A rental firm sends survey crews of two into open country with a camera aircraft. There is no runway, and a small drone's range is too short. The firm needs a battery-electric, fixed-wing drone that takes off and lands vertically, then cruises on its wing. Crews change weekly: units get hard landings, are taken down daily and are put together by people who have seen them once. Wrong assembly should be hard, and damaged parts should be replaceable.

It is a premium product; reliability and endurance count before price. The maker is a small plastics and light-assembly shop. It has no facility for laying up laminates, and expensive hard tooling pays only for shapes needed in hundreds.

The firm supplies a camera turret: 72 mm base, four M3 threads on a 56 x 28 mm rectangle, 157 mm from mounting face to lowest point, 12 V. Its chargers are for 44.4 V packs.

| Need | Target or limit |
|---|---|
| Yearly volume | 200 |
| Wingspan | 3.0 m |
| Take-off mass | 12 kg |
| Payload | 1.4 kg |
| Cruise endurance | 2.3 h, plus take-off and landing |
| Cruise power | 400 W |
| Survey speed | at most 25 m/s |
| Vertical thrust | at least 1.7 times weight |
| Flight load | 3 g |
| Landing | 1 m/s descent, camera untouched |
| Largest item in the van | 1.6 x 1.0 x 0.5 m |
| Daily take-down | by hand, without tools |
| Weather | -10 to 40 °C, strong sun, showers |
| Emergency stop | one action from outside stops all propulsion; control and radio stay live |

## Design

**1. What the loads are.** The mass estimate is 12.9 kg plus 0.4 kg of cables, so I size for 13.3 kg, or 130 N. At 3 g the battery presses with 115 N and the payload and its plate with 42 N. Each outer wing lifts a net 92 N.

**2. Separate lift and cruise drives.** Four fixed rotors lift and a tail pusher cruises. Tilting two rotors would save about 0.3 kg of pusher drive. It would add two loaded pivots, their actuators and flexing leads, all wearing on a rental unit. A tail-sitter would stand 1.4 m tall on the grass and point its camera sideways. The cost of my choice is the drag of four stopped propellers.

**3. Rotors around the wing.** The pods stand 824 mm apart across and 830 mm fore and aft. The 470 mm rear discs clear the trailing edge by 21 mm in plan, so much larger ones need longer booms.
- Thrust: 4 x 64 N x cos 5° = 255 N, or 1.95 times weight.
- Torque: hover takes half the full thrust, so about half the 1.5 N·m peak, 0.75 N·m. The motor gives 0.9 continuously, on two ball bearings.
- Yaw: all motors lean 5° outward. In hover, 32.6 N x sin 5° x 0.415 m = 1.2 N·m per rotor adds to 0.75 N·m of reaction torque. Upright motors would have only the latter.

**4. Where to cut a 3 m wing.** One piece does not fit the van. Two halves would, but a middle joint carries at least 92 N x 868 mm = 80 N·m. I cut 436 mm from the middle, just outboard of the booms, where it is 92 x 432 = 40 N·m. The 17.8 x 15 mm carbon joiner then sees 40,000 / 275 = 145 MPa. The booms hang on the centre wing, so their wiring crosses no wing joint.

**5. Holding the booms.** One 28 x 26 mm carbon tube runs from pod to pod. A rotor bends it with 64 N x 376 mm = 24 N·m, or 44 MPa in the plain tube and about 70 beside the plug slot. In the centre wing a 22 x 18 mm carbon tube takes the twist: 64 x 419 = 27 N·m, or 23 MPa of shear. Two M5 hand screws hold each boom. They clamp through metal spacers onto flanged inserts, so a strong hand crushes no plastic. The front one also passes through the outer wing's catch. Plugs mate as the parts meet; the two booms' plugs are turned opposite ways, so the booms cannot be swapped.

**6. Skins without laminate.** Fuselage shells (1.5 mm) and wing skins (1.05 mm) are polycarbonate, vacuum-formed in hollow tools. That needs open shapes with draft, so the fuselage splits down the middle and the wing on its chord plane. Poured foam keeps the wing skins from buckling. Polycarbonate grows 0.065 mm per metre and degree: 1.9 mm on a 974 mm panel over 30 °C. Carbon hardly grows. Most wing tubes are therefore bonded at one place and slide elsewhere; the torque tube is bonded to all three blocks.

**7. Landing with a camera underneath.** The turret hangs on four rubber mounts in a belly well, 60 mm above ground. A bow of 7075-T6, 28 x 6.35 mm, and a tail skid carry the aircraft. The bow takes about 34 N/mm (estimate). At 1 m/s it gives 21.5 mm and carries 730 N; at the screw holes that is 365 x 185 / 188 = 360 MPa, against a yield near 500. Feet under the four pods would stand wider, but even a quarter of the 730 N there bends a boom with 69 N·m, nearly three times a rotor's load.

**8. Tail and control surfaces.** The stabiliser sits on a pylon above the pusher's axis, with a fixed fin at each tip. Each aileron is 713 mm long and ends 38 mm behind its hinge. At 25 m/s and full throw its hinge moment is about 383 Pa x 0.038² x 0.713 x 0.3 = 0.12 N·m. Servo and horn arms are both 13 mm, so the servo sees the same; it gives 0.3 continuously and 0.75 at peak. The shorter elevator uses the same servo and profile.

**9. Energy and stopping.** Cruise takes 400 W x 2.3 h = 920 Wh and three minutes at 2 kW take 100 Wh. A 12-cell, 44.4 V, 1,200 Wh pack is then 85% used. Propulsion gets about 375 W, which at 60% efficiency and 21 m/s allows 10.7 N of drag. The pusher needs about 300 W at 6,000 rpm, or 0.48 N·m, against 0.6 continuous. A transition draws 4 x 30 + 35 + 2 = 157 A for seconds; the pack gives 200. An arming plug in the right flank, seen from the front, carries all drive current. Autopilot, servos and radio are fed ahead of it and stay live when it is pulled.

**10. Making it at 200 a year**
- Pods and boom saddles: injection-moulded PA6-GF30. Four pods an aircraft make 800 of each half yearly, which pays for tools. Ribs and bosses get 0.7° of draft.
- Blocks, joint ribs, fins, tips and hatch: sintered PA12, whose odd shapes need no tool.
- Frames, trays and rim rails: 3 mm birch plywood, laser-cut. Tabs set the positions of frames and trays, a gauge on the shell's rim that of the rails.
- Leg bow, motor plates, payload plate: laser-cut aluminium; the bow is then bent. Tail sleeve and pusher mount are turned.
- Ailerons and elevator: one hollow polycarbonate profile, sawn to length, on aramid hinge strips.
- Bought: motors, propellers, controllers, servos, carbon tubes, battery, autopilot, radio, plugs. The firm supplies the turret.

**11. Leads.** Boom and aileron leads run in ways left by waxed rods in the foam. Slack loops let the wing lift far enough to unplug. Leads beside the battery pass its frames in grommets. Lift controllers sit in the pod floors with their fins outside; the pusher's sits on the skid between an air scoop and an outlet hood.

**12. Order of assembly**
1. Slot frames and trays together; bond a rim rail into each shell, and blocks, strips and this frame into the right one, then close the left.
2. Fit pusher, legs, skid, turret and electronics.
3. Close the wing skins over tubes and blocks, pour the foam, draw the rods, fit sockets.
4. Screw down centre wing and tail; hang the booms on their rear hand screws; slide on the outer wings, then put in the front hand screws through their catches.
5. Fit propellers, hatch, battery and nose cover. The arming plug goes in last.

For service, a pod controller comes out with two screws, the pusher's with the skid. Turret work needs the centre wing off.

**13. Check against the brief**
- Volume: the processes in 10 suit 200 a year; output is to be tested.
- Wingspan: met, 3.0 m.
- Mass: missed, 13.3 kg estimated against 12, and the contactor called for below will add to it. Does the firm accept that? Taking 1.3 kg off the 3.9 kg pack would cost 400 Wh, an hour of cruise.
- Payload: the turret weighs 1.2 kg; the full 1.4 kg is to be load-tested. Its mount is met: four M3 holes on 56 x 28 mm, and a 78 mm opening for the 72 mm base.
- Endurance and 400 W: to be tested. Both depend on the drag in 9.
- Speed: 21 m/s planned, within the limit; to be flown. With 0.52 m² and a lift coefficient of 1.2 the wing stalls near 18.5 m/s, only 12% lower. This is the main weakness, and the excess mass worsens it. The autopilot must therefore start the lift rotors below 19.5 m/s and limit the bank in cruise to 20°, where the wing stalls at 18.5 / √cos 20° = 19.1 m/s. Whether they catch it in time is to be proved in flight; if gusts start them too often for the endurance, the wing needs more area.
- Thrust: 1.95 if each rotor gives its 64 N; to be tested.
- 3 g: the joiner's 145 MPa has still to be set against the strength that its maker states, and the spar beyond the splice block needs a sum. The thin polycarbonate skins and the root block have uncertain margins; a load test must settle them.
- Landing: in a level one the bow's 360 MPa stays under yield, and the camera keeps 38 mm of air, less the sag of its mounts. Fatigue at the screw holes limits the bow's life, which is to be worked out. So is the load on a single foot, which yields at 500 x 188 / 185 = 508 N; that landing and the airframe are then to be tested. In a landing banked 10° a bare rim of the battery bay would, by estimate, be close to buckling and could fold onto the pack. A 3 mm plywood rail therefore runs along each side, 8 mm below the rim so that the cover's legs clear it, and at least 10 mm wide but for its front end. Sideways it has 8 GPa x 250 mm⁴ = 2.0 N·m², against 0.026 for the top 40 mm of the shell, or 77 times. The load at which an edge held by its wall buckles grows with the root of that, here to nearly nine times. The two rails weigh about 17 g.
- Van: met. Fuselage with centre wing and tail is 1.41 x 0.87 x 0.45 m once the joiners are drawn out, within 1.6 x 1.0 x 0.5 m.
- Take-down: met, four hand screws.
- Wrong assembly: booms and outer wings fit one way only. Both hands of lift propeller fit every hub, though; one needs its own screw spacing, which the model lacks.
- Replacement: screws free motors, controllers, servos, fins, bow and skid. Pods change with their boom; how to mend the bonded fuselage is still open and needs a repair method.
- Supply: met, 44.4 V. On the 2 A, 12 V rail the turret's 12 W and the radio's 8 W take 1.7 A, and the nose camera adds to that, so little is left for a hungrier turret. The firm must confirm the 12 W, and the camera must stay within 0.3 A, or the regulator has to grow.
- Weather: to be tested. All five motors are unsealed and need coated windings and rustproof bearings; the pack's maker must confirm 1,020 Wh at -10 °C.
- Stop: missed. One plug does stop all propulsion; how its contacts stand being pulled under load is to be tested. With the rotors turning, though, the hand must reach in through the 360 mm gap between front and rear discs, which is a weak spot. A switch at a wing tip must therefore cut the drives through a contactor with pre-charge, and hold them off while the plug goes in; how to prevent a false stop in flight has to be worked out.
- Cost: not costed.

**14. What comes next**
1. Add the tip switch, its contactor and the propellers' separate screw spacings to the model below, which lacks them; it is not released before.
2. Prove the rotor start in flight; this holds up delivery, not the model.
3. Get the firm's answer on mass and on the turret's 12 W; the model's release waits for this too.
4. Work out the joiner's margin, the spar, the bow's life and the load on one foot, also before release.

design.py (build123d, millimetres) builds the pieces and their assembly, and ends with product, the parts list, where each made piece names the folder of its shop programs. Its other words: bodies: what moves as one, the first standing still; joins: how the copies of a body hold; joints: a tree, each at 0 in the pose drawn; holds_by: the pair that keeps a setting, or hand, or load; loops: pins that close a linkage; cables: drawn only; order: each copy with the way it comes from, and how far; show: about six seconds of the product at work; yearly: how many are made in a year; spec: the ratings, loads, sizes and flows of such a product; drives: what moves each axis; tools: tool points with their payload; balances: it walks, flies, swims or balances. Part 1 of 4:

FILE: design.py
"""Quadplane: four lift rotors on two booms, a tail pusher, a 3 m wing and a camera turret."""

import functools
import math
from bisect import bisect
from itertools import accumulate

from build123d import *

# The nose points to -y; the origin is on the ground under the middle of the four rotors. Right is +x.

BOND = 0.16  # epoxy line under a shell or skin
TRAY_BOND = 0.04  # a tray's edge lies on the shell, in a fillet of epoxy
PART = 0.09  # half the epoxy line between two half shells
SLIP = 0.2  # play of a tube in its bonded seat
PLY = 3
LEAD_IN = 0.5
CLEAR = {2.2: 2.5, 2.9: 3.2, 3: 3.4, 4: 4.5, 5: 5.5}  # clearance hole of each screw
PILOT = {2.2: 1.7, 2.9: 2.3}  # hole for each tapping screw
INSERT_LENGTH = 6
# Each screw through the wing clamps a metal spacer onto the flange of its insert, so that tightening loads no plastic; the spacer's head holds the wing down
SPACER, SPACER_HEAD_T = {4: (7, 4.3, 10), 5: (8, 5.3, 11)}, 1  # outside, bore, head
FLANGED_INSERT, INSERT_FLANGE_T = {4: (5.6, 8, 7.2), 5: (7, 9.5, 8.6)}, 1  # outside, length, flange

# ---------------------------------------------------------------- fuselage
# Rows: y, half width, keel, crown, height of the widest line, fullness below it and above it
HULL = [(-530, 4, 217, 225, 221, 2, 2), (-520, 20, 205, 240, 221, 2, 2), (-500, 33, 195, 255, 222, 2, 2.1),
        (-450, 52, 180, 277, 223, 2.1, 2.2), (-380, 68, 165, 296, 223, 2.3, 2.3), (-280, 80, 153, 311, 222, 2.6, 2.5),
        (-170, 84, 149, 320, 222, 2.7, 2.8), (-60, 80, 149, 324, 230, 2.7, 3.3), (60, 74, 151, 318, 238, 2.8, 2.8),
        (160, 70, 158, 304, 242, 2.7, 2.3), (260, 64, 166, 290, 237, 2.5, 2.2), (360, 57, 175, 278, 232, 2.3, 2.2),
        (470, 48, 185, 271, 232, 2.2, 2.2), (640, 34, 202, 267, 236, 2.1, 2.1), (780, 22.3, 217.6, 262.2, 240, 2.1, 2.1),
        (808, 22, 218, 262, 240, 2.1, 2.1)]
PYLON = [(320, 13, 236, 272, 250, 2, 2), (390, 17, 232, 283, 250, 2, 2.4), (500, 18, 230, 303, 250, 2, 3.2),
         (603, 18.5, 230, 329, 250, 2, 5), (660, 18, 230, 356, 250, 2, 6), (705, 15, 230, 366, 250, 2, 6),
         (750, 10.5, 230, 368, 250, 2, 6), (783, 1.4, 232, 368, 250, 2, 6)]
HULL_WALL = 1.5
HULL_DRAFT = 0.03  # slope of keel and crown away from the parting plane
TAIL_Y, THRUST_Z = 806, 240  # end of the tail cone, and its axis
PYLON_TOP, PYLON_BLEND = 330, 12
TRIM_RADIUS = 9
COVER_END, COVER_SLOPE, COVER_RUN_ON = (-62, 288), 5.4, -45  # y, z where the nose cover's seam meets the wing; slope; end before trimming
HATCH_KNEE, HATCH_SLOPE = (164, 268.6), 15.5
HATCH_KNOB_Y, HATCH_SEAT_Z, HATCH_DISH = 173, 303, 18
HATCH_RIDGE = [(-58, 56, 280, 321, 295, 2, 3.5), (0, 52, 280, 324, 298, 2, 3.5), (80, 38, 280, 319.5, 298, 2, 3.5), (150, 23, 275, 310, 293, 2, 3.2),
               (190, 14, 275, 303.5, 290, 2, 2.6), (220, 6, 275, 292, 286, 2, 2)]
ROOT_BLEND, ROOT_BLEND_EDGE = (12, 5, 0.6), 1  # between flank and wing: radius at the nose and at its end, and its share of the curved underside
HATCH_WALL, HATCH_POST_Z, HATCH_TAB_X, HATCH_TAB_W = 1.2, 284, 36, 16
LATCH_Y, LATCH_SIZE, LATCH_SCREWS, LATCH_THROW, LATCH_PIN_Z = -88, (34, 38, 2), (26, 26), 6, -9
LATCH_WINDOW, LATCH_BOLT, LATCH_BACKING = (18, 31, 2.5), 18.8, 8.5  # window: width, length, shift aft
TONGUE_Y, TONGUE_Z, TONGUE_W, COVER_TIP, COVER_LIFT = (-518, -488), 242, 14, (0, -514, 245.6), 7
COVER_BOWS, COVER_BOW_W, COVER_LEG, COVER_PLAY = {"front": -394, "rear": -128}, 8, 7, 0.25  # their legs stand inside the shells' rim
RIM_RAIL_DROP, RIM_RAIL_XS, RIM_RAIL_YS = 8, (58, 64), (-316.8, -9)  # in the nose cover's frame: depth under the seam; x of the inner edge and y, at front and rear
CAMERA_Y, CAMERA_Z, CAMERA_D, PITOT_Z, PITOT_D = -529, 233, 12, 218, 6
STATIC_AT, STATIC_STEM, STATIC_TEE, TEE_STEM = (264, 237), (3, 10), (-18, 261, 221), (4, 14)  # a static port in each flank, and their tee in the hatch frame
INLET_AT, OUTLET_AT, VENT_SIZE, HOOD_HEIGHT = (628, 238), (662, 236), (44, 9), 9  # y, z on the right and on the left
AERIAL_Y, AERIAL_Z, AERIAL_HOLE = 335, 254, 6.5
TAIL_SLEEVE, MOUNT_PLAY, MOUNT_SCREW_YS, MOUNT_HEAD_SLOT = (40.6, 37, 24), 0.06, (793, 801), 6.5  # the sleeve: outside, bore, length
MOUNT_DEPTH, MOUNT_FLANGE, MOUNT_GAP = 18, 2, 0.12
MOUNT_BORE, MOUNT_COUNTERBORE, MOUNT_WEB, MOUNT_TAPPED = 12, 6.5, 4, (8, 16)  # the last: depths of thread and drill
MOUNT_LEAD_HOLE = (0, 12.5, 9)  # x, y, diameter
# Strips that lap the seam between the shells from inside: from y, to y, and 1 at the crown or -1 at the keel
SEAM_STRIPS, STRIP_W, STRIP_T, STRIP_BOND = {"front keel": (-490, -183, -1), "rear keel": (68, 605, -1), "crown": (261, 575, 1)}, 18, 0.9, 0.25

# Frames: y of the front face, top (None: up to the crown), windows (x, z, width, height)
FRAMES = {"battery": (-380, 254, [(0, 216, 84, 54)]),
          "main": (-70, None, [(0, 222, 104, 32), (0, 170, 60, 12), (0, 291, 70, 22)]),
          "wing": (122, 226, [(0, 182, 60, 22)]),
          "hatch": (255, None, [(0, 250, 80, 48), (0, 187, 44, 22)]),
          "tail": (555, None, [(0, 253, 32, 14), (0, 208, 22, 14)])}
GROMMET_XS, GROMMET_Z, GROMMET = {"battery": 56, "main": 65}, 222, (12, 8, 16, 2)  # hole, bore, flange and its thickness
LIMBER_R = 4  # notch at each frame's keel, by which water runs to the turret's opening
LONGERON_X, LONGERON_Z, LONGERON = 20, 208, (8, 6)
BEAM_W = 17  # of the two beams under the wing
SILL_Z, SILL_H, SILL_XS, SILL_END_Y = 262, 20, (68, 56), 205  # along the shells' rims: underside, height before trimming, inner face at front and rear, rear end
# Trays: the frames that they lie between, and the height of the underside
TRAYS = {"nose": (None, "battery", 244), "battery": ("battery", "main", 182), "payload": ("main", "wing", 199), "radio": ("wing", "hatch", 214)}
TAB_XS, TAB_W = {"nose": 46, "battery": 24, "payload": 44, "radio": 42}, 14  # two tabs at each end of a tray stand in slots of the frame
NOSE_TRAY_Y = -474  # its front edge
BATTERY_SIZE, BATTERY_Y, STRAP_PITCH, STRAP_W, STRAP_T = (108, 222, 84), -264, 110, 20, 1.5
STOP_X, STOP_HEIGHTS, STOP_TAB = 47, (30, 10), 30  # two struts between the pack and the main frame
# Keyed plugs and their sockets: width and height of the face, depth of the socket, length of the plug's body and of its nose
BATTERY_PLUG, ARMING_PLUG, FIELD_PLUG, TURRET_PLUG = (30, 15, 18, 18, 10), (22, 11, 14, 10, 8), (22, 11, 12, 9, 8), (14, 8, 5, 10, 4)
PANEL_FLANGE, FIELD_FLANGE = (5, 4, 5), 1.5  # a screwed socket's flange: behind the mouth, thickness, screws beyond the face; a bonded one's rim
BATTERY_PLUG_Z, ARMING_AT, ARMING_WINDOW, ARMING_BLOCK, ARMING_SUNK = 256, (75, 246), (42, 14), (58, 28), 1.5  # the arming plug goes into the right flank
FIELD_FLOAT, BOOM_PLUG_SUNK = 0.6, (1.8, 0.6)  # side play of a blind-mate plug; a boom's socket in the wing and its plug in the saddle
SUPPLY_PLUG, PHASE_PLUG, SERVO_PLUG, AERIAL_PLUG = (12, 6, 26), (11, 5.5, 26), (7, 4.5, 18), (4, 4, 16)  # mated inline pairs
BOARD_SIZE, BOARD_CORNER, BOARD_Y, BOARD_HOLES, STANDOFF = (108, 74, 2), 3, 82, (99, 65), 8
BOARD_WIRE_PAD = (13, 4.4)  # pad and hole for an 8 AWG lead
# On the power board: pads for the battery and the arming loop, the three drive plugs, and the plugs of the three regulators
BOARD_PLUGS = {"battery +": (4, -28), "battery -": (-14, -28), "arming out": (36, -28), "arming back": (2, -12),
               "left boom": (-41, -12), "pusher": (-20, -12), "right boom": (35, -12),
               "servos": (-34, 31.5), "payload": (0, 31.5), "autopilot": (34, 31.5)}
AUTOPILOT_SIZE, AUTOPILOT_AT, PAD_T = (39, 54, 18), (-28, 169), 4
RADIO_AT, RADIO_SIZE, RADIO_HOLES = (28, 169), (40, 54, 16), (32, 46)
RADIO_FINS, RADIO_FAN = (12, 1, 3, 8), (30, 7, 28, 14)  # count, thickness, pitch, height; side, height, opening, hub
GNSS_AT, RECEIVER_AT, AIRSPEED_AT = (0, -448), (0, 218), (-22, 213)  # the compass lies 300 from the battery's leads
GNSS_SIZE, RECEIVER_SIZE, AIRSPEED_SIZE = (40, 14), (22, 34, 10), (16, 22, 10)
# Speed controller: body under its plate, plate and fins, pitch and width of its two lugs
ESC_SIZE, ESC_PLATE, ESC_FINS, ESC_SCREWS, ESC_LUG = (28, 56, 9), 2, 5, 64, 8
ESC_BOSS_D, TAIL_ESC_Y, TAIL_ESC_POST = 6.8, 664, 9.5

# ---------------------------------------------------------------- camera turret, under the belly
TURRET_Y, TURRET_Z, TURRET_R, TURRET_BASE_D, TURRET_SCREWS = -4, 116, 56, 72, (56, 28)
TURRET_OPENING, TURRET_OPENING_Z, WELL_WALL, WELL_LAP, WELL_HOLE, WELL_COLLAR = 120, 176, 2.7, 7, 110, (2, 8)
ISOLATOR_H, ISOLATOR_STUD, ISOLATORS, PAYLOAD_PLATE_T = 15, 10, (66, 72), 2.28
LENS_X, LENS_Y, LENS_D, TILT_RANGE = 18, -41, 33, (-20, 90)

# ---------------------------------------------------------------- undercarriage
LEG_Y, LEG_TOP, LEG_W, LEG_T = -153, 153, 28, 6.35
LEG_FLAT, LEG_BOW_R, LEG_ANGLE, FOOT_R, FOOT_FLAT, FOOT_CORNER = 38, 78, 57, 51, 8, 6  # radii are inside the bends; the heel is as tight as the hard plate bends
LEG_SCREWS, LEG_EDGE_BREAK = (44, 14), 0.3
BELLY_BLOCK_T, LEG_BLOCK_LENGTH, LEG_BLOCK_WEB, LEG_BLOCK_WALL, LEG_INSERT_LENGTH = 11, 56, 3, 1.6, 8
LEG_SEAT_W, LEG_TAPER, LEG_TAPER_R = LEG_W + 2 * CLEAR[4], (24, 34), 10  # the bow is wider over its screws; from where to where it narrows
SKID_Y, SKID_SEAT, SKID_LENGTH, SKID_SCREWS = 665, 214, 110, 86
SKID_LAND, SKID_HEEL_Y = 1, 715  # the thinnest that its flange gets at the rim, and where it ends
SKID_FLOOR, SKID_DRAIN = 14, 3  # of its hollow, from which rain that the scoop takes in runs out
SKID = [(8, -12, 42), (70, -18, 48), (140, -25, 56), (212, -33, 66)]  # z, leading edge, chord

# ---------------------------------------------------------------- wing: y from the leading edge, z from the chord
WING_AT, INCIDENCE = (0, -60, 289), 5
ROOT_CHORD, TIP_CHORD, PANEL_X, TIP_X, PANEL_GAP = 220, 101, 436, 1410, 0.4
WING_FOIL, TAIL_FOIL, FIN_FOIL, SKID_FOIL = (0.084, -0.046), (0.065, -0.065), (0.04, -0.04), (0.11, -0.11)
SKIN, EDGE = 1.05, 0.4  # skin, and half the trailing edge
WING_TIP = [(TIP_X + 0.2, 0, TIP_CHORD), (1440, 12, 85), (1470, 25, 68), (1490, 35, 52), (1500, 44, 24)]  # x, leading edge, chord
# Roll-wrapped carbon tubes: y, z, outside, bore, outer end
FRONT_SLEEVE, REAR_SLEEVE, SPAR = (56, 3.8, 20, 18, 643), (120, 2.5, 10, 8, 543), (33, 2.6, 12, 10, 1083)
TORQUE_TUBE_D, SOCKET_BAR_W = 22, 26  # the centre wing's front sleeve carries the booms' pitching moments
ROOT_X, ROOT_BAR, BLOCK_RIB, JOINT_RIB_T, SPLICE = 66, 30, 4, 9, (20, 68.5)  # the last: width and rear end of the block between sleeve and spar
NOSE_STRIP, TIP_SPIGOT, NOSE_STRIP_T = 10, 10, 0.8  # how far the strip behind a leading edge and a tip's spigot lap the skins, and the strip's wall
POUR_HOLES = {"centre": (34, 3, 10), "panel": (140, 2.2, 8)}  # y, z, diameter
CONDUIT_Y, CONDUIT_Z, CONDUIT, PANEL_CONDUIT = 88, 3.5, FIELD_PLUG[:2], (20, 10)  # their rods pass the plugs' windows
AERIAL_WAY = (153, 2, 10, 5)  # y, z, width, height
BOSS_D, KNOB_D, JOINER_PLAY = 12, 17, 0.2
BOOM_KNOBS = [(21, 17.5, 27), (139, 12.5, 19)]  # y, top of the spacer's head, length of the spacer
ROOT_KNOB, ROOT_SCREW = (58, 191, 6, 9), (45, 25, 18, 28)  # x, and the same
CATCH_X, CATCH_W, CATCH_T, CATCH_POST_D = 441, 10, 0.91, 8.4
CATCH_NOSE = (5.5, 25, 2, 4)  # turned up so far behind the eye: angle, inner radius, length
EDGE_CLIP = (8, 9, 1)  # over the trailing edge at each panel's seam: width, depth, wall
BLISTER_AT, BLISTER_SIZE = (252, 152), (14, 38, 6)
CHIP_AERIAL = (5, 16, 1.6)  # under each blister

# ---------------------------------------------------------------- controls: x along the hinge, y aft of it
FLAP_CHORD, FLAP_THICK, HINGE_GAP, HINGE_SLOT, HINGE_TAPE = 38, 7.7, 0.8, (5, 0.5), 0.4
HINGE_SPAR = (6.2, 5.45, 6.55)  # depth, height at the hinge and at its front
AILERON_X, AILERON_SERVO_X, AILERON_HINGE_Z, ELEVATOR_SERVO_X = 700, 868, 1.1, 62
HORN_CAP_Y, HORN_CAP = 20, (10, 24, 5)
ROD_LENGTH, ARM, ROD_D, ROD_BEND, ROD_OFFSET, ROD_END, THROW = 48, 13, 2, 4, 5.2, -3.4, 20
ROD_HOLE, HORN_T, HORN_BUSH_D = 2.03, 2, 3  # the first: in the horn's bush, and reamed in the servo's arm
SERVO_CASE, SERVO_LUGS = (-34, -4, -22, 8, 10), [(-12, -26), (-12, 12)]  # from its output: x, x, y, y, thickness
BAY_AT, BAY, LID_SCREWS, LID_T, LID_Z, LID_SLOPE = (-17, -56), (54, 50), (46, 42), 1, -7.5, 4.4

# ---------------------------------------------------------------- booms and rotors: z from the boom's axis
BOOM_X, BOOM_Z, ROTOR_Y, ROTOR_LEAN, BOOM_TUBE = 412, 247, 415, 5, (28, 26)
BOOM_KEY, BOOM_SLOT, BOOM_PEG = (3, 8), (14, 27), 4  # a pod's key in the tube's end, the way under the plug, how far the rear boss enters the tube
SADDLE = [(-105, 15, -15, 15, 0, 2, 2), (-75, 17, -15.3, 21, 2, 2, 2.2), (-45, 21.5, -15.7, 38, 8, 2, 2.8), (0, 24, -16, 47, 13, 2, 3.4),
          (70, 23, -16, 45, 12, 2, 3.4), (130, 19.5, -15.7, 32, 5, 2, 2.6), (175, 16.5, -15.5, 18, 1, 2, 2.1), (215, 15, -15, 15, 0, 2, 2)]
POD = [(-40, 3, 4, 10, 7, 2, 2), (-35, 16, -4, 20, 8, 2, 2.2), (-22, 28, -13, 26, 8, 2.2, 2.8), (0, 34, -17, 28, 8, 2.3, 3.2),
       (22, 31, -17, 27, 6, 2.2, 3), (50, 21, -16, 20, 2, 2.1, 2.3), (80, 16, -15.5, 16, 0, 2, 2), (110, 15.3, -15.3, 15.3, 0, 2, 2)]
POD_PARTING, SADDLE_PARTING = [(6, 8), (66, 0)], [(-92, 0), (-15, 13), (60, 13), (170, 0)]  # y, z along the widest line
POD_WALL, POD_DECK, POD_TUBE_END, POD_SEAT_T, POD_RIBS = 1.6, 21, 54, 2, (64, 74)
POD_BOSS_D, POD_COUNTERBORE, POD_DRAIN_Y, POD_ESC_AT = 8.6, 6, -30, (14, -10)  # the last: y and z of the seat of the controller's lugs
SADDLE_WALL, PLUG_FRAME_DEPTH, SADDLE_DECK_RIBS = 2, 4.4, (0, 158, 188)  # the last in the wing's frame
SADDLE_FILLET, RIB_FILLET = SADDLE_WALL / 2, SADDLE_WALL / 4  # inside, between deck and wall, and at the roots of ribs and bosses
RIB_TIP, POD_RIB_TIP, DRAFT = 1, 1.2, 0.7  # of the mouldings
MOTOR_Z, MOTOR_PLATE_D, MOTOR_PLATE_T, POD_SCREWS, MOTOR_PCD = 17, 58, 4.76, (43, 24), 25
MOTOR_PLATE_WINDOWS = (38, 12)  # pitch circle and diameter, for the phase leads and cooling air
LIFT_MOTOR, PUSH_MOTOR = (57, 29, 50), (42, 42, 35)  # bell diameter, height, stator diameter
PROP_HUB_H, PROP_BORE, PROP_PCD, PROP_PLATE_T, PUSH_HUB_H, PUSH_STUD = 7, 6, 12, 2, 10, 22
# Blades: radius, chord, thickness, blade angle
LIFT_BLADE = [(8, 20, 6, 0), (28, 23, 5, 14), (50, 32, 4, 22), (80, 40, 3.5, 19), (130, 39, 3, 12), (185, 30, 2.2, 9), (226, 21, 1.5, 7), (235, 15, 1, 7)]
PUSH_BLADE = [(7, 15, 8, 0), (28, 19, 6, 32), (55, 26, 4.5, 36), (90, 27, 3.5, 24), (130, 23, 2.5, 17), (165, 14, 1.5, 14), (178, 4, 1, 13)]
ROTORS = {"front left": (-1, -1, -40), "front right": (1, -1, 34), "rear left": (-1, 1, 49), "rear right": (1, 1, -53)}  # side, end, blade angle
PUSHER_ANGLE = 37.5

# ---------------------------------------------------------------- tail: y from the root's leading edge
STAB_AT, STAB_CHORD, STAB_TIP_CHORD, STAB_X, FIN_X = (0, 602, 346), 191, 123, 288, 308
STAB_SCREWS, STAB_FOOT_D = [(11, 30, 7.5), (6, 135, 2.5)], 7  # x, y, seat of the head
STAB_SCREW_HOLE, STAB_COUNTERBORE, STAB_SEAT_D = 3.6, 6.2, 7.6  # the first: ISO 273 coarse for M3
STAB_SEAT_SLOT, STAB_SCREW_SLOT = 1, 0.6
STAB_SPAR, STAB_SPAR_ENDS, STAB_RIB_X, STAB_LEAD_Y = (8, 6), ((6, 47), (298, 97)), 160, 80
STAB_SADDLE = [(603, 14), (612, 18), (660, 17.5), (705, 14.5), (750, 10), (783, 1.4)]  # y, half width
SPIGOT_YS, SPIGOT_DEPTH, SPIGOT_WALL = (610, 768), 20, 1.6  # by which it is bonded into the pylon
FIN = [(-133, 30, 58), (-126, 19, 80), (-100, 11, 97), (-50, 3, 116), (0, 0, 123), (50, 3, 119), (88, 10, 109), (102, 18, 98), (108, 34, 78)]  # z, leading edge, chord
FIN_WALL, FIN_SCREWS, FIN_SEAT = 0.9, (14, 62), 5  # FIN_SEAT: half the thickness over the screw bosses

# ---------------------------------------------------------------- sizes and places that follow from those
RIGHT, LEFT = 1, -1
SIDES = (LEFT, RIGHT)
FLIP = Rot(0, 180, 0)
WING = Pos(WING_AT) * Rot(-INCIDENCE, 0, 0)
STAB = Pos(STAB_AT)
COVER = Pos(0, *COVER_END) * Rot(COVER_SLOPE, 0, 0) * Pos(0, -0.2, BOND)
TAPER = (ROOT_CHORD - TIP_CHORD) / (TIP_X - PANEL_X)
SWEEP = math.degrees(math.atan(TAPER))
FLAP_SLOPE = (FLAP_THICK / 2 - EDGE) / (FLAP_CHORD - HINGE_GAP - 0.6)
FLAP_DEPTH = FLAP_CHORD / math.cos(math.atan(TAPER))
AILERON_ENDS = (AILERON_X + 1.2, TIP_X - 1.2)
AILERON_LENGTH = (AILERON_ENDS[1] - AILERON_ENDS[0]) / math.cos(math.atan(TAPER))
ELEVATOR_LENGTH, ELEVATOR_Y = 2 * (STAB_X - 1), STAB_CHORD - FLAP_CHORD
HINGE_SHORT = 24  # spar and tape are so much shorter than their surface
LEG_SLANT = (LEG_TOP - LEG_T - (LEG_BOW_R + FOOT_R + LEG_T) * (1 - math.cos(math.radians(LEG_ANGLE)))) / math.sin(math.radians(LEG_ANGLE))
PAYLOAD_Z = TRAYS["payload"][2] + PLY + ISOLATOR_H
MOUNT_D, MOUNT_FLANGE_D = TAIL_SLEEVE[1] - MOUNT_PLAY, 2 * HULL[-1][1]
MOUNT_SCREW_ZS = [y - TAIL_Y - MOUNT_FLANGE - MOUNT_GAP for y in MOUNT_SCREW_YS]
VENTS = {RIGHT: INLET_AT, LEFT: OUTLET_AT}
PANEL_ROOT, TORQUE_TUBE = PANEL_X + PANEL_GAP, (*FRONT_SLEEVE[:2], TORQUE_TUBE_D, *FRONT_SLEEVE[3:])
BOARD_Z, RADIO_Z = TRAYS["payload"][2] + PLY + STANDOFF, TRAYS["radio"][2] + PLY + STANDOFF
LID = Pos(*BAY_AT, LID_Z) * Rot(LID_SLOPE, 0, 0)


def corners(size, at=(0, 0)):
    return [(at[0] + i * size[0] / 2, at[1] + j * size[1] / 2) for i in (-1, 1) for j in (-1, 1)]


def circle_of(pcd, count, first=45):
    return [(pcd / 2 * math.cos(a), pcd / 2 * math.sin(a)) for a in (math.radians(first + 360 * k / count) for k in range(count))]


def tray_top(name):
    return TRAYS[name][2] + PLY


# ================================================================ sculpted bodies along y
def row_at(rows, y):
    """The row at y, on curves that pass through the given rows without overshoot and round the nose."""
    warp = lambda v: math.sqrt(max(v - rows[0][0] + 0.4, 0))
    us = [warp(r[0]) for r in rows]
    rates = [[(q - p) / (v - u) for p, q in zip(a, b)] for a, b, u, v in zip(rows, rows[1:], us, us[1:])]
    slopes = [rates[0], *([2 * p * q / (p + q) if p * q > 0 else 0 for p, q in zip(a, b)] for a, b in zip(rates, rates[1:])), rates[-1]]
    k = min(max(bisect(us, warp(y)) - 1, 0), len(rows) - 2)
    h = us[k + 1] - us[k]
    t = (warp(y) - us[k]) / h
    return (y, *((1 + 2 * t) * (1 - t) ** 2 * a + t * (1 - t) ** 2 * h * p + t * t * (3 - 2 * t) * b + t * t * (t - 1) * h * q
                 for a, b, p, q in list(zip(rows[k], rows[k + 1], slopes[k], slopes[k + 1]))[1:]))


def inner_row(rows, y, wall):
    """The row at y of the room that a wall of that thickness leaves."""
    near = [(row_at(rows, y + wall * math.sin(a)), wall * math.cos(a)) for a in (k * math.pi / 24 for k in range(-12, 13))]
    return (y, min(r[1] - d for r, d in near), max(r[2] + d for r, d in near), min(r[3] - d for r, d in near), *row_at(rows, y)[4:])


def flank(row, draft):
    """Close points on the right side of a section, from keel to crown."""
    y, half, keel, crown, mid, below, above = row
    points = []
    for k in range(401):
        t = math.pi * (k / 400 - 0.5)
        n, high = (above, crown - mid) if t > 0 else (below, keel - mid)
        x = half * math.cos(t) ** (2 / n) if 0 < k < 400 else 0
        points.append((x, y, mid + (high - math.copysign(draft * x, high)) * abs(math.sin(t)) ** (2 / n)))
    return points


def section(row, draft=0, past=None):
    """A closed section; with past, only its right half, carried on so far past the middle plane."""
    fine = flank(row, draft)
    run = [0, *accumulate(math.dist(a, b) + (row[3] - row[2]) / 1000 for a, b in zip(fine, fine[1:]))]
    spots = [(bisect(run, s := run[-1] * k / 16) - 1, s) for k in range(1, 16)]
    points = [Vector(fine[0]), *(Vector(fine[i]) + (Vector(fine[i + 1]) - fine[i]) * ((s - run[i]) / (run[i + 1] - run[i])) for i, s in spots), Vector(fine[-1])]
    ways = [Vector(way, 0, draft) * min((a - b).length, 1.5 * b.X) for way, a, b in ((1, *points[:2]), (-1, *points[:-3:-1]))]
    side = Edge.make_spline(points, ways, parameters=list(range(17)), scale=False)
    if past is None:
        return Wire([side, side.mirror(Plane.YZ)])
    return Wire([side, *Wire.make_polygon([points[-1], points[-1] - (past, 0, 0), points[0] - (past, 0, 0), points[0]], close=False).edges()])


def body(rows, wall=0, span=None, count=24, draft=0, past=None):
    """A smooth solid through the rows, or the room inside its wall; the sections gather at both ends."""
    y0, y1 = span or (rows[0][0] + wall, rows[-1][0])
    return Solid.make_loft([section(inner_row(rows, y0 + (y1 - y0) * math.sin(k * math.pi / 2 / count) ** 2, wall), draft, past) for k in range(count + 1)])


@functools.cache
def hull(y0, y1, wall=0):
    """A length of the fuselage, or of the room inside it."""
    return body(HULL, wall, (y0, y1), max(6, round((y1 - y0) / 16)), HULL_DRAFT)


def hull_room(y0, y1):
    return hull(y0, y1, HULL_WALL + BOND)


def hull_half_width(y, z, wall):
    points = flank(inner_row(HULL, y, wall), HULL_DRAFT)
    k = bisect([p[2] for p in points], z)
    a, b = points[k - 1], points[k]
    return a[0] + (b[0] - a[0]) * (z - a[2]) / (b[2] - a[2])


def hull_height(rows, x, y, wall, way):
    """z of the crown (way 1) or the keel (way -1) inside a wall."""
    _, half, keel, crown, mid, below, above = inner_row(rows, y, wall)
    n, high = (above, crown - mid) if way > 0 else (below, keel - mid)
    return mid + (high - way * HULL_DRAFT * abs(x)) * max(1 - (abs(x) / half) ** n, 0) ** (1 / n)


def on_flank(side, y, z, taper=True):
    """On the skin: z points out of the fuselage, x along it."""
    slope = (hull_half_width(y - 2, z, 0) - hull_half_width(y + 2, z, 0)) / 4 * taper
    return Location(Plane((side * hull_half_width(y, z, 0), y, z), (-slope, side, 0), (side, slope, 0)))


@functools.cache
def half_fuselage(wall=0):
    """The right half of hull and pylon as it lies in the mould, or the room inside it."""
    more = 1 if wall else 0
    with BuildPart() as half:
        add(body(HULL, wall, (HULL[0][0] + wall, HULL[-1][0] + more), 56, HULL_DRAFT, 11 + more))
        add(body(PYLON, wall, (PYLON[0][0], PYLON[-1][0] - wall), 30, HULL_DRAFT, 13 + more))
        fillet([edge for edge in half.edges() if edge.center().X > PYLON_BLEND and edge.bounding_box().size.Y > 100], PYLON_BLEND + wall)
    return half.part


CROWN_SLOPE = math.degrees(math.atan((row_at(HULL, LATCH_Y + 10)[3] - row_at(HULL, LATCH_Y - 10)[3]) / 20))
LATCH = Pos(0, LATCH_Y, row_at(HULL, LATCH_Y)[3]) * Rot(CROWN_SLOPE, 0, 0)
ARMING = on_flank(RIGHT, *ARMING_AT, taper=False) * Pos(0, 0, -ARMING_SUNK)


# ================================================================ aerofoils along x
def rise(y, chord, high):
    """Height of one face: a four-digit nose to 60% of the chord, and straight from there."""
    s = min(max(y / chord, 0), 0.6) / 0.6 * 0.7
    z = abs(high) * chord * 10 * (0.2969 * s ** 0.5 - 0.126 * s - 0.3516 * s ** 2 + 0.2843 * s ** 3 - 0.1015 * s ** 4)
    return z + (EDGE - z) * max(y / chord - 0.6, 0) / 0.4


def face_z(y, chord, high, wall=0):
    """z of the upper or lower face at y, or of the inside of its wall."""
    return math.copysign(1, high) * min(rise(y + wall * math.sin(a), chord, high) - wall * math.cos(a) for a in (k * math.pi / 60 for k in range(-30, 31)))


def face_edges(x, lead, chord, high, wall, end):
    """Curve and straight of one face, from the leading edge to y = end."""
    ys = [wall + (0.6 * chord - wall) * (k / 14) ** 2 for k in range(15)]
    points = [Vector(x, lead + y, face_z(y, chord, high, wall) if k else 0) for k, y in enumerate(ys)]
    last = Vector(x, lead + end, face_z(end, chord, high, wall))
    ways = [Vector(0, 0.03 * abs(points[1].Z), points[1].Z), (last - points[-1]).normalized() * (ys[-1] - ys[-2])]
    return [Edge.make_spline(points, ways, parameters=list(range(15)), scale=False), Edge.make_line(points[-1], last)]


def foil(x, lead, chord, highs, wall=0, tail=0):
    """Edges of a whole section, or of the room inside it, cut off so far before the trailing edge."""
    upper, lower = (face_edges(x, lead, chord, high, wall, chord - tail) for high in highs)
    return [*upper, Edge.make_line(upper[1] @ 1, lower[1] @ 1), *lower[::-1]]


def skin_section(x, lead, chord, high):
    """Edges of one skin, which feathers out on the chord plane."""
    outer = face_edges(x, lead, chord, high, 0, chord)
    feather = 0.4 * chord * face_z(chord, chord, high, SKIN) / (face_z(chord, chord, high, SKIN) - face_z(0.6 * chord, chord, high, SKIN))
    inner = face_edges(x, lead, chord, high, SKIN, chord - feather)
    foot = Vector(x, lead + chord, 0)
    return [*outer, Edge.make_line(outer[1] @ 1, foot), Edge.make_line(foot, inner[1] @ 1), *inner[::-1], Edge.make_line(inner[0] @ 0, outer[0] @ 0)]


def ruled(sections):
    """A solid with straight lines between matching sections."""
    faces = [Face.make_surface_from_curves(p, q) for a, b in zip(sections, sections[1:]) for p, q in zip(a, b)]
    return Solid(Shell([Face(Wire(sections[0])), Face(Wire(sections[-1])), *faces])).fix()


def blade(stations, highs, wall=0, tail=0):
    """A smooth solid through aerofoil sections."""
    return Solid.make_loft([Wire(foil(*station, highs, wall, tail * station[2])) for station in stations])


def wing_station(x):
    return x, 0, ROOT_CHORD - TAPER * max(abs(x) - PANEL_X, 0)


def stab_station(x):
    lead = (STAB_CHORD - STAB_TIP_CHORD) * abs(x) / STAB_X
    return x, lead, STAB_CHORD - lead


def wing(*xs):
    return ruled([foil(*wing_station(x), WING_FOIL) for x in xs])


def wing_room(*xs):
    return ruled([foil(*wing_station(x), WING_FOIL, SKIN + BOND, 22) for x in xs])


def stab(*xs):
    return ruled([foil(*stab_station(x), TAIL_FOIL) for x in xs])


def stab_room(*xs):
    return ruled([foil(*stab_station(x), TAIL_FOIL, SKIN + BOND, FLAP_CHORD + HINGE_GAP + HINGE_SPAR[0] + 0.05) for x in xs])


def aileron_hinge(side, x):
    """On the aileron's hinge line at x, in the wing's frame: y runs along the middle of the wedge."""
    droop = math.degrees(math.atan(AILERON_HINGE_Z / FLAP_CHORD))
    return Pos(side * x, wing_station(x)[2] - FLAP_DEPTH, AILERON_HINGE_Z) * Rot(0, 0, -side * SWEEP) * Rot(-droop, 0, 0)


AILERON_BAY, ELEVATOR_BAY = aileron_hinge(RIGHT, AILERON_SERVO_X), Pos(ELEVATOR_SERVO_X, ELEVATOR_Y, 0)
UNDER_WING = Pos(0, 0, -0.03)  # what bears on the wing's underside leaves room for the paint
UPRIGHT = Rot(0, -90, 0)  # stands an aerofoil's span along z


def socket(d, depth):
    """A blind seat with a lead-in, sunk from z = 0."""
    outline = [(0, 0, 0), (d / 2 + LEAD_IN, 0, 0), (d / 2, 0, -LEAD_IN), (d / 2, 0, -depth), (0, 0, -depth)]
    return Solid.revolve(Face(Wire.make_polygon(outline)), 360, Axis.Z)


def insert_hole(d):
    """For a heat-set insert, with room under it for the screw's tip."""
    return socket(d + 1, INSERT_LENGTH + 3) + Solid.make_cylinder((d + 2) / 2, 4)


def flanged_insert_hole(d):
    outside, length, flange = FLANGED_INSERT[d]
    return Pos(0, 0, -INSERT_FLANGE_T) * (socket(outside, length + 1) + Solid.make_cylinder((flange + SLIP) / 2, 5))


def plug_seat(depth):
    """Window for a blind-mate plug or socket, with the recess for its rim; its face lies on z = 0."""
    with BuildPart() as seat:
        for more, deep in ((0, depth), (FIELD_FLANGE, FIELD_FLANGE)):
            with BuildSketch(Plane.XY.offset(4)):
                RectangleRounded(*(size + 2 * more + SLIP for size in FIELD_PLUG[:2]), 1 + more)
            extrude(amount=-4 - deep)
    return seat.part


def socket_screws(plug):
    return [(side * (plug[0] / 2 + PANEL_FLANGE[2]), 0) for side in SIDES]


def mirrored(piece):
    with BuildPart() as other:
        add(piece)
        mirror(about=Plane.YZ, mode=Mode.REPLACE)
    return other.part


LOW = (Align.CENTER, Align.CENTER, Align.MIN)
HIGH = (Align.CENTER, Align.CENTER, Align.MAX)


# ================================================================ fuselage
def seam(lift=0):
    """y, z of the seams' far ends, beyond nose and crown."""
    (y0, z0), (y1, z1) = COVER_END, HATCH_KNEE
    return (-545, z0 - (y0 + 545) * math.tan(math.radians(COVER_SLOPE)) + lift), (285, z1 + (285 - y1) * math.tan(math.radians(HATCH_SLOPE)) + lift)


def cover_rim(y):
    return COVER_END[1] + (y - COVER_END[0]) * math.tan(math.radians(COVER_SLOPE))


def hull_openings():
    """Side view of what is trimmed off each shell: covers and wing seat, leg seat, turret opening, skid seat."""
    nose, tail = seam()
    seat = [(WING * Pos(0, y, face_z(y, ROOT_CHORD, WING_FOIL[1]) - 0.7)).position for y in (8, 20, 40, 70, 100, 132)]
    seat = [COVER_END, *((p.Y, p.Z) for p in seat)]
    with BuildSketch() as openings:
        with BuildLine():
            Spline(*seat)
            FilletPolyline(seat[-1], HATCH_KNEE, tail, radius=2 * TRIM_RADIUS)
            Polyline(tail, (tail[0], PYLON_TOP + 5), (nose[0], PYLON_TOP + 5), nose, COVER_END)
        make_face()
        for y, length, top in ((LEG_Y, LEG_W + 2 * TRIM_RADIUS + 2, LEG_TOP + 0.2), (TURRET_Y, TURRET_OPENING, TURRET_OPENING_Z), (SKID_Y, SKID_LENGTH, SKID_SEAT + 0.2)):
            with Locations((y, top - 20)):
                RectangleRounded(length, 40, TRIM_RADIUS)
    return openings.sketch


def hull_vent(side):
    with BuildSketch() as vent:
        with Locations(VENTS[side]):
            SlotOverall(*VENT_SIZE)
    return vent.sketch


def hull_holes(side):
    """For the heads of the pusher mount's screws and the static port; on the left for the aerial, on the right for the arming plug."""
    with BuildSketch() as holes:
        with Locations((sum(MOUNT_SCREW_YS) / 2, THRUST_Z)):
            SlotCenterToCenter(MOUNT_SCREW_YS[1] - MOUNT_SCREW_YS[0], MOUNT_HEAD_SLOT)
        with Locations(STATIC_AT):
            Circle(CLEAR[STATIC_STEM[0]] / 2)
        if side == LEFT:
            with Locations((AERIAL_Y, AERIAL_Z)):
                Circle(AERIAL_HOLE / 2)
        else:
            with Locations(ARMING_AT):
                RectangleRounded(*ARMING_WINDOW, 4)
    return holes.sketch


NOSE_HOLES = [(CAMERA_Z, CAMERA_D + 0.5), (PITOT_Z, PITOT_D + 0.5)]


@functools.cache
def trimmed_shell():
    with BuildPart() as shell:
        add(half_fuselage())
        add(half_fuselage(HULL_WALL), mode=Mode.SUBTRACT)
        with Locations((PART, TAIL_Y, PYLON_TOP)):
            Box(100, 1400, 200, align=(Align.MIN, Align.MAX, Align.MAX), mode=Mode.INTERSECT)
        with BuildSketch(Plane.YZ):
            add(hull_openings())
        extrude(amount=100, mode=Mode.SUBTRACT)
        with BuildSketch(Plane.XZ.offset(500)):
            for z, d in NOSE_HOLES:
                with Locations((0, z)):
                    Circle(d / 2)
        extrude(amount=40, mode=Mode.SUBTRACT)
    return shell.part


def make_right_shell():
    with BuildPart() as shell:
        add(trimmed_shell())
        extrude(Plane.YZ * (hull_holes(RIGHT) + hull_vent(RIGHT)), amount=100, mode=Mode.SUBTRACT)
    return shell.part


def make_left_shell():
    with BuildPart() as shell:
        add(mirrored(trimmed_shell()))
        extrude(Plane.YZ * (hull_holes(LEFT) + hull_vent(LEFT)), amount=-100, mode=Mode.SUBTRACT)
    return shell.part


def seam_line(y, way, wall, width=STRIP_W):
    """Across keel or crown, so far inside the skin; the crown runs up the pylon's ridge."""
    bodies = [HULL, PYLON] if way > 0 and y > PYLON[0][0] + 10 else [HULL]
    return Edge.make_spline([Vector(x, y, max(hull_height(rows, x, y, wall, way) for rows in bodies)) for x in (width * k / 6 for k in range(-3, 4))], parameters=list(range(7)))


def make_seam_strip(name):
    y0, y1, way = SEAM_STRIPS[name]
    sections = []
    for k in range(61):
        outer, inner = (seam_line(y0 + (y1 - y0) * k / 60, way, HULL_WALL + STRIP_BOND + t) for t in (0, STRIP_T))
        sections.append(Wire([outer, Edge.make_line(outer @ 1, inner @ 1), inner, Edge.make_line(inner @ 0, outer @ 0)]))
    with BuildPart() as strip:
        add(Solid.make_loft(sections))
    return strip.part


def make_right_root_blend():
    """Flares the flank into the wing's nose and underside, below the cover's seam."""
    (front_r, rear_r, share), sections = ROOT_BLEND, []
    underside = WING * face_edges(0, 0, ROOT_CHORD, WING_FOIL[1], 0, ROOT_CHORD)[0]
    for k in range(15):
        u, r = share * (k / 14) ** 2, front_r + (rear_r - front_r) * k / 14
        out = (underside % u).cross(Axis.X.direction)
        corner, foot = (spot + (hull_half_width(spot.Y, spot.Z, 0), 0, 0) for spot in (underside @ u + out * SLIP, underside @ u + out * r))
        outline = [corner + (r, 0, 0) + out * ROOT_BLEND_EDGE, corner + (r, 0, 0), corner - (4, 0, 0), foot - (4, 0, 0), foot + (ROOT_BLEND_EDGE, 0, 0)]
        hollow = Edge.make_bezier(outline[-1], corner + (ROOT_BLEND_EDGE, 0, 0) + out * ROOT_BLEND_EDGE, outline[0])
        sections.append(Wire([*Wire.make_polygon(outline, close=False).edges(), hollow]))
    with BuildPart() as blend:
        add(Solid.make_loft(sections))
        add(Pos(0.12, 0, 0) * hull(-90, 40), mode=Mode.SUBTRACT)
        split(bisect_by=Plane(COVER * Pos(0, 0, -2 * BOND)), keep=Keep.BOTTOM)
    return blend.part


def make_left_root_blend():
    return mirrored(make_right_root_blend())


def make_arming_block():
    """Bonded into the right flank; the arming socket is screwed against its back."""
    y = ARMING_AT[0]
    with BuildPart() as block:
        for wall, size, radius in ((HULL_WALL + BOND, ARMING_BLOCK, 6), (0, [v - 2 * SLIP for v in ARMING_WINDOW], 4)):
            with BuildPart(mode=Mode.PRIVATE) as layer:
                with BuildSketch(Plane.XY.offset(-PANEL_FLANGE[0])):
                    RectangleRounded(*size, radius)
                extrude(amount=12)
                add(ARMING.inverse() * hull(y - 35, y + 35, wall), mode=Mode.INTERSECT)
            add(layer.part)
        with BuildSketch():
            RectangleRounded(ARMING_PLUG[0] + SLIP, ARMING_PLUG[1] + SLIP, 1)
        extrude(amount=10, both=True, mode=Mode.SUBTRACT)
        with Locations(*[(x, v, -1) for x, v in socket_screws(ARMING_PLUG)]):
            Hole(CLEAR[3] / 2)
            Cylinder(3.1, 10, align=LOW, mode=Mode.SUBTRACT)
    return block.part


def make_turret_well():
    """Lines the belly's opening and laps the shells round it; a collar stiffens its hole, through which the isolators' nuts are reached."""
    def opening(more):
        with BuildPart() as room:
            with BuildSketch(Plane.YZ):
                with Locations((TURRET_Y, TURRET_OPENING_Z - 20)):
                    RectangleRounded(TURRET_OPENING + 2 * more, 40 + 2 * more, TRIM_RADIUS + more)
            extrude(amount=90, both=True)
        return room.part

    y0, y1 = TURRET_Y - TURRET_OPENING / 2 - WELL_WALL, TURRET_Y + TURRET_OPENING / 2 + WELL_LAP + 1
    with BuildPart() as well:
        add(opening(WELL_LAP))
        add(hull(y0 - 8, y1 + 1, HULL_WALL + WELL_WALL) - opening(WELL_WALL), mode=Mode.SUBTRACT)
        add(hull_room(y0, y1), mode=Mode.INTERSECT)
        with Locations((0, TURRET_Y, TURRET_OPENING_Z - 1)):
            Cylinder(WELL_HOLE / 2 + WELL_COLLAR[0], WELL_COLLAR[1] + 1, align=LOW)
        add(opening(0), mode=Mode.SUBTRACT)
        with Locations((0, TURRET_Y, TURRET_OPENING_Z)):
            Cylinder(WELL_HOLE / 2, 4 * WELL_COLLAR[1], mode=Mode.SUBTRACT)
        with Locations(Location((0, TURRET_Y, row_at(HULL, TURRET_Y)[2] + 2 * LIMBER_R), (90, 0, 0))):
            Cylinder(LIMBER_R, 2 * TURRET_OPENING, mode=Mode.SUBTRACT)
    return well.part


def cover_body(wall=0):
    """The nose of the fuselage in the cover's own frame: seam on z = 0, rear edge on y = 0."""
    return COVER.inverse() * hull(HULL[0][0] + wall, COVER_RUN_ON + wall, wall)


def latch_cutout():
    """Window and screw holes of the latch, seen from above the cover."""
    with BuildSketch() as cutout:
        with Locations((0, (COVER.inverse() * LATCH).position.Y)):
            with Locations((0, LATCH_WINDOW[2])):
                RectangleRounded(*LATCH_WINDOW[:2], 2)
            with Locations(*corners(LATCH_SCREWS)):
                Circle(1.5)
    return cutout.sketch


def make_nose_cover():
    with BuildPart() as cover:
        add(cover_body())
        add(cover_body(HULL_WALL), mode=Mode.SUBTRACT)
        Box(200, 500, 100, align=(Align.CENTER, Align.MAX, Align.MIN), mode=Mode.INTERSECT)
        extrude(latch_cutout(), amount=100, mode=Mode.SUBTRACT)
    return cover.part

def make_cover_tongue():
    """Bonded under the cover's front; its lip hooks under the rim of the shells."""
    (front, rear), low = TONGUE_Y, TONGUE_Z
    with BuildPart() as tongue:
        add(hull_room(front - 2, rear + 2))
        split(bisect_by=Plane(COVER * Pos(0, 0, 0.5)))
        add(hull(front - 3, rear + 3, HULL_WALL + COVER_PLAY))
        with BuildSketch(Plane.YZ):
            Polygon((front, low), (front + 13, low), (rear, low + 14), (rear, low + 24), (front, low + 24), align=None)
        extrude(amount=TONGUE_W / 2, both=True, mode=Mode.INTERSECT)
    return tongue.part


def make_latch_backing():
    with BuildPart() as backing:
        with BuildSketch(Plane.XY.offset(-LATCH_BACKING)):
            RectangleRounded(LATCH_SCREWS[0] + 7, LATCH_SCREWS[1] + 7, 3)
            with Locations((0, LATCH_WINDOW[2] + 1)):
                Rectangle(LATCH_WINDOW[0], LATCH_WINDOW[1] + 2, mode=Mode.SUBTRACT)
            with Locations(*corners(LATCH_SCREWS)):
                Circle(PILOT[2.2] / 2, mode=Mode.SUBTRACT)
        extrude(amount=LATCH_BACKING)
        add(LATCH.inverse() * hull_room(LATCH_Y - 25, LATCH_Y + 25), mode=Mode.INTERSECT)
    return backing.part


def make_hatch():
    """Fairing over the wing, with a ridge that narrows to the rear: two tabs go under the nose cover, a hand screw holds the rear."""
    front = [(COVER * Pos(0, 0.7, z)).position for z in (0.6, 50)]
    trailing = (WING * Pos(0, ROOT_CHORD - 0.4, 0.7)).position
    knobs = [WING * Pos(side * ROOT_KNOB[0], ROOT_KNOB[1], 0) for side in SIDES]
    with BuildPart() as fittings:  # front rib and the cups round the wing screws
        with Locations((0, COVER_END[0] + 3, 300)):
            Box(170, 3, 60)
        add(hull(-80, -50, 7), mode=Mode.SUBTRACT)
        with Locations(*knobs):
            Cylinder(11, 40, align=LOW)
    with BuildPart() as tabs:
        with Locations(*[(side * HATCH_TAB_X, COVER_END[0] - 6, 315) for side in SIDES]):
            Box(HATCH_TAB_W, 18, 20)
        add(hull(-80, -50, HULL_WALL + 0.4), mode=Mode.INTERSECT)
        add(hull(-81, -49, HULL_WALL + 2.2), mode=Mode.SUBTRACT)
    with BuildPart() as hatch:
        add([hull(-70, 262), body(HATCH_RIDGE, count=14)])
        for room in (hull(-71, 263, HATCH_WALL), body(HATCH_RIDGE, HATCH_WALL, (COVER_END[0] + 8, HATCH_KNOB_Y - HATCH_DISH / 2 - 2), 12)):
            add(room - fittings.part, mode=Mode.SUBTRACT)
        with BuildSketch(Plane.YZ):
            Polygon((front[0].Y, front[0].Z), (trailing.Y, trailing.Z), (HATCH_KNEE[0], HATCH_KNEE[1] + 0.4), seam(0.4)[1], (seam()[1][0], front[1].Z), (front[1].Y, front[1].Z), align=None)
        extrude(amount=100, both=True, mode=Mode.INTERSECT)
        add(WING * Pos(0, -0.2, 0.3) * wing(-100, 100), mode=Mode.SUBTRACT)
        add(tabs.part)
        with Locations(*knobs):
            Cylinder(9.7, 100, mode=Mode.SUBTRACT)
        with Locations((0, HATCH_KNOB_Y, HATCH_POST_Z)):
            Cylinder(5, HATCH_SEAT_Z - HATCH_POST_Z, align=LOW)
            Hole(CLEAR[3] / 2)
        with Locations((0, HATCH_KNOB_Y, HATCH_SEAT_Z)):
            Cone(HATCH_DISH / 2 - 3, HATCH_DISH / 2 + 3, 6, align=LOW, mode=Mode.SUBTRACT)
    return hatch.part


def hull_outline(y, wall, lower=0):
    """What fits inside that wall between y and y + PLY, seen from the front, with its crown so much lower."""
    rows = [inner_row(HULL, v, wall) for v in (y, y + PLY)]
    row = (0, min(r[1] for r in rows), max(r[2] for r in rows), min(r[3] for r in rows) - lower, *((a + b) / 2 for a, b in zip(rows[0][4:], rows[1][4:])))
    return Face(Rot(-90, 0, 0) * section(row, HULL_DRAFT))


def frame_sketch(name):
    """Outline and windows of a frame, seen from the front."""
    y, top, windows = FRAMES[name]
    outline = hull_outline(y, HULL_WALL + BOND, 0.3 * (name == "main"))
    with BuildSketch() as frame:
        add(outline)
        if top:
            with Locations((0, top)):
                Rectangle(200, 200, align=(Align.CENTER, Align.MIN), mode=Mode.SUBTRACT)
        for x, z, w, h in windows:
            with Locations((x, z)):
                SlotOverall(w, h, mode=Mode.SUBTRACT)
        if name != "main":  # room for the keel strip
            with Locations((0, max(hull_height(HULL, STRIP_W / 2, v, HULL_WALL + STRIP_BOND + STRIP_T + 0.1, -1) for v in (y, y + PLY)))):
                Rectangle(200, 10, align=(Align.CENTER, Align.MAX), mode=Mode.SUBTRACT)
        with Locations((0, outline.bounding_box().min.Y + STRIP_T)):
            Circle(LIMBER_R, mode=Mode.SUBTRACT)
        with Locations(*[(side * TAB_XS[tray], z + PLY / 2) for tray, (*ends, z) in TRAYS.items() if name in ends for side in SIDES]):
            Rectangle(TAB_W + SLIP, PLY + SLIP, mode=Mode.SUBTRACT)
        if name in GROMMET_XS:
            with Locations(*[(side * GROMMET_XS[name], GROMMET_Z) for side in SIDES]):
                Circle(GROMMET[0] / 2, mode=Mode.SUBTRACT)
        if y > 0:
            with Locations((-LONGERON_X, LONGERON_Z), (LONGERON_X, LONGERON_Z)):
                Circle((LONGERON[0] + SLIP) / 2, mode=Mode.SUBTRACT)
        if name == "hatch":
            with Locations(STATIC_TEE[::2]):
                Circle((TEE_STEM[0] + SLIP) / 2, mode=Mode.SUBTRACT)
        if name == "main":
            with Locations((0, BATTERY_PLUG_Z)):
                RectangleRounded(BATTERY_PLUG[0] + SLIP, BATTERY_PLUG[1] + SLIP, 1, mode=Mode.SUBTRACT)
                with Locations(*socket_screws(BATTERY_PLUG)):
                    Circle(CLEAR[3] / 2, mode=Mode.SUBTRACT)
            with Locations((0, (LATCH * Pos(0, y + PLY / 2 - LATCH_Y, LATCH_PIN_Z)).position.Z)):
                Circle(2.25, mode=Mode.SUBTRACT)
            with Locations((-HATCH_TAB_X, 321), (HATCH_TAB_X, 321)):
                Rectangle(HATCH_TAB_W + 1, 20, mode=Mode.SUBTRACT)
    return frame.sketch


def make_frame(name):
    with BuildPart() as frame:
        extrude(frame_sketch(name), amount=PLY, dir=(0, 0, 1))
    return frame.part


def make_cover_bow(name):
    """Keeps the nose cover's shape; its legs have a lead-in and hold the cover on the rim."""
    y = COVER_BOWS[name]
    rim = cover_rim(y + PLY)
    leg = min(hull_half_width(v, cover_rim(v), HULL_WALL + COVER_PLAY) for v in (y, y + PLY))
    with BuildPart() as bow:
        with BuildSketch():
            add(hull_outline(y, HULL_WALL + BOND))
            with BuildSketch(mode=Mode.INTERSECT):
                half = [(leg - 2, rim - COVER_LEG), (leg, rim - COVER_LEG / 2), (leg, rim + 60)]
                Polygon(*half, *[(-x, z) for x, z in half[::-1]], align=None)
            add(hull_outline(y, HULL_WALL + COVER_BOW_W), mode=Mode.SUBTRACT)
        extrude(amount=PLY, dir=(0, 0, 1))
    return bow.part


def make_rim_rail():
    """Keeps the shell's rim from folding onto the battery; it lies under the legs of the cover's bow. Both sides take the same one."""
    (x0, x1), (y0, y1) = RIM_RAIL_XS, RIM_RAIL_YS
    edge = []
    for y in (y0 + (y1 - y0) * k / 16 for k in range(17)):
        spots = [(COVER * Pos(0, y, -RIM_RAIL_DROP - deep)).position for deep in (0, PLY)]
        edge.append((min(hull_half_width(p.Y, p.Z, HULL_WALL + TRAY_BOND) for p in spots), y))
    with BuildPart() as rail:
        with BuildSketch():
            with BuildLine():
                Spline(*edge)
                Polyline(edge[-1], (x1, y1), (x0, y0), edge[0])
            make_face()
        extrude(amount=PLY, dir=(0, 0, 1))
    return rail.part


STOP_Y = BATTERY_Y + BATTERY_SIZE[1] / 2 + SLIP
STOP_LENGTH = FRAMES["main"][0] - STOP_Y


def make_battery_stop():
    with BuildPart() as stop:
        with BuildSketch():
            Polygon((0, 0), (STOP_LENGTH, 0), (STOP_LENGTH, STOP_HEIGHTS[1]), (12, STOP_HEIGHTS[0]), (3, STOP_HEIGHTS[0]), (0, STOP_HEIGHTS[0] - 6), align=None)
            with Locations((STOP_LENGTH / 2, 0)):
                Rectangle(STOP_TAB, 2 * PLY)
        extrude(amount=PLY, dir=(0, 0, 1))
    return stop.part


STRAP_YS = [BATTERY_Y - STRAP_PITCH / 2, BATTERY_Y + STRAP_PITCH / 2]
BOARD_POSTS, RADIO_POSTS = corners(BOARD_HOLES, (0, BOARD_Y)), corners(RADIO_HOLES, RADIO_AT)
ISOLATOR_SPOTS, TURRET_SPOTS = corners(ISOLATORS, (0, TURRET_Y)), corners(TURRET_SCREWS, (0, TURRET_Y))


def make_tray(name):
    front, rear, z = TRAYS[name]
    y0, y1 = FRAMES[front][0] + PLY if front else NOSE_TRAY_Y, FRAMES[rear][0]
    edge = [(min(hull_half_width(y, v, HULL_WALL + TRAY_BOND) for v in (z, z + PLY)), y) for y in (y0 + (y1 - y0) * k / 8 for k in range(9))]
    slots = {"nose": [(0, -404, 90, 24, 0)],
             "battery": [(x, y, 50, 20, 90) for x in (-32, 0, 32) for y in (BATTERY_Y - 76, BATTERY_Y, BATTERY_Y + 80)] + [(0, BATTERY_Y + 150, 60, 44, 0)],
             "payload": [(0, BOARD_Y, 84, 46, 0)],
             "radio": [(*RADIO_AT, 40, 20, 90), (36, 224, 36, 24, 90), (-36, 238, 26, 14, 0)]}[name]
    with BuildPart() as tray:
        with BuildSketch():
            with BuildLine():
                Spline(*edge)
                Spline(*[(-x, y) for x, y in edge])
                for x, y in (edge[0], edge[-1]):
                    Line((-x, y), (x, y))
            make_face()
            with Locations(*[(side * TAB_XS[name], y) for side in SIDES for y in (y0, y1)[not front:]]):
                Rectangle(TAB_W, 2 * PLY)
            for x, y, length, width, turn in slots:  # lightening and cable ways
                with Locations((x, y)):
                    SlotOverall(length, width, turn, mode=Mode.SUBTRACT)
            if name == "battery":
                with Locations(*[(side * (BATTERY_SIZE[0] + STRAP_T) / 2, y) for side in SIDES for y in STRAP_YS]):
                    SlotOverall(STRAP_W + 6, 4, 90, mode=Mode.SUBTRACT)
                with Locations(*[(side * STOP_X, STOP_Y + STOP_LENGTH / 2) for side in SIDES]):
                    Rectangle(PLY + SLIP, STOP_TAB + SLIP, mode=Mode.SUBTRACT)
            holes = {"nose": [], "battery": [], "payload": [((0, TURRET_Y), TURRET_BASE_D + 6), *((p, CLEAR[4]) for p in ISOLATOR_SPOTS), *((p, CLEAR[3]) for p in BOARD_POSTS)],
                     "radio": [(p, CLEAR[3]) for p in RADIO_POSTS]}[name]
            for spot, d in holes:
                with Locations(spot):
                    Circle(d / 2, mode=Mode.SUBTRACT)
        extrude(amount=PLY, dir=(0, 0, 1))
    return tray.part


def beam_inserts(spot):
    """Where the inserts for the wing's screws stand, in the wing's frame."""
    x, y, top, spacer = spot
    return [Pos(side * x, y, top - spacer) for side in SIDES]


SILL_YS = (WING_AT[1] + ROOT_SCREW[1], SILL_END_Y)


def sill_blanks():
    """Two rails, flush with the shells' rims, from the front beam's rear face to behind the hatch's knee."""
    front, rear = SILL_YS
    with BuildPart() as sills:
        with BuildSketch(Plane.YZ):
            with Locations((front, SILL_Z)):
                Rectangle(rear - front, SILL_H, align=(Align.MIN, Align.MIN))
            add(hull_openings(), mode=Mode.SUBTRACT)
        extrude(amount=80, both=True)
        with BuildSketch(Plane.XY.offset(SILL_Z)):
            inner = list(zip(SILL_XS, SILL_YS))
            Polygon(*inner, *[(-x, y) for x, y in inner[::-1]], align=None)
        extrude(amount=SILL_H, dir=(0, 0, 1), mode=Mode.SUBTRACT)
        split(bisect_by=Plane(WING * Pos(0, ROOT_SCREW[1] + BEAM_W / 2 + BOND, 0) * Rot(-90, 0, 0)))
    return sills.part


def wing_beam(spot, thread, sills=False):
    """A channel across the fuselage, shaped to the wing's underside."""
    x, y, *_ = spot
    low = face_z(y, ROOT_CHORD, WING_FOIL[1]) - 14
    front, rear = SILL_YS if sills else (WING_AT[1] + y, WING_AT[1] + y)
    with BuildPart() as beam:
        with Locations((0, y, low)):
            Box(170, BEAM_W, 17, align=LOW)
            Box(2 * x - 16, 13, 11, align=LOW, mode=Mode.SUBTRACT)
        add(UNDER_WING * wing(-100, 100), mode=Mode.SUBTRACT)
        if sills:
            add(WING.inverse() * sill_blanks())
        add(WING.inverse() * hull_room(front - 16, rear + 16), mode=Mode.INTERSECT)
        with Locations(*beam_inserts(spot)):
            add(flanged_insert_hole(thread), mode=Mode.SUBTRACT)
    return beam.part


def make_front_beam():
    return wing_beam(ROOT_SCREW, 4)


def make_rear_beam():
    """Its two sills keep the rims of the wing's opening straight. Also carries the post for the hatch's hand screw."""
    with BuildPart() as beam:
        add(wing_beam(ROOT_KNOB, 5, sills=True))
        with Locations((0, ROOT_KNOB[1] + 7, -14.5)):
            Box(9, 38, 11, align=(Align.CENTER, Align.MIN, Align.MIN))
        with Locations(WING.inverse() * Pos(0, HATCH_KNOB_Y, HATCH_POST_Z)):
            Cylinder(5, 30, align=HIGH)
            add(insert_hole(3), mode=Mode.SUBTRACT)
    return beam.part
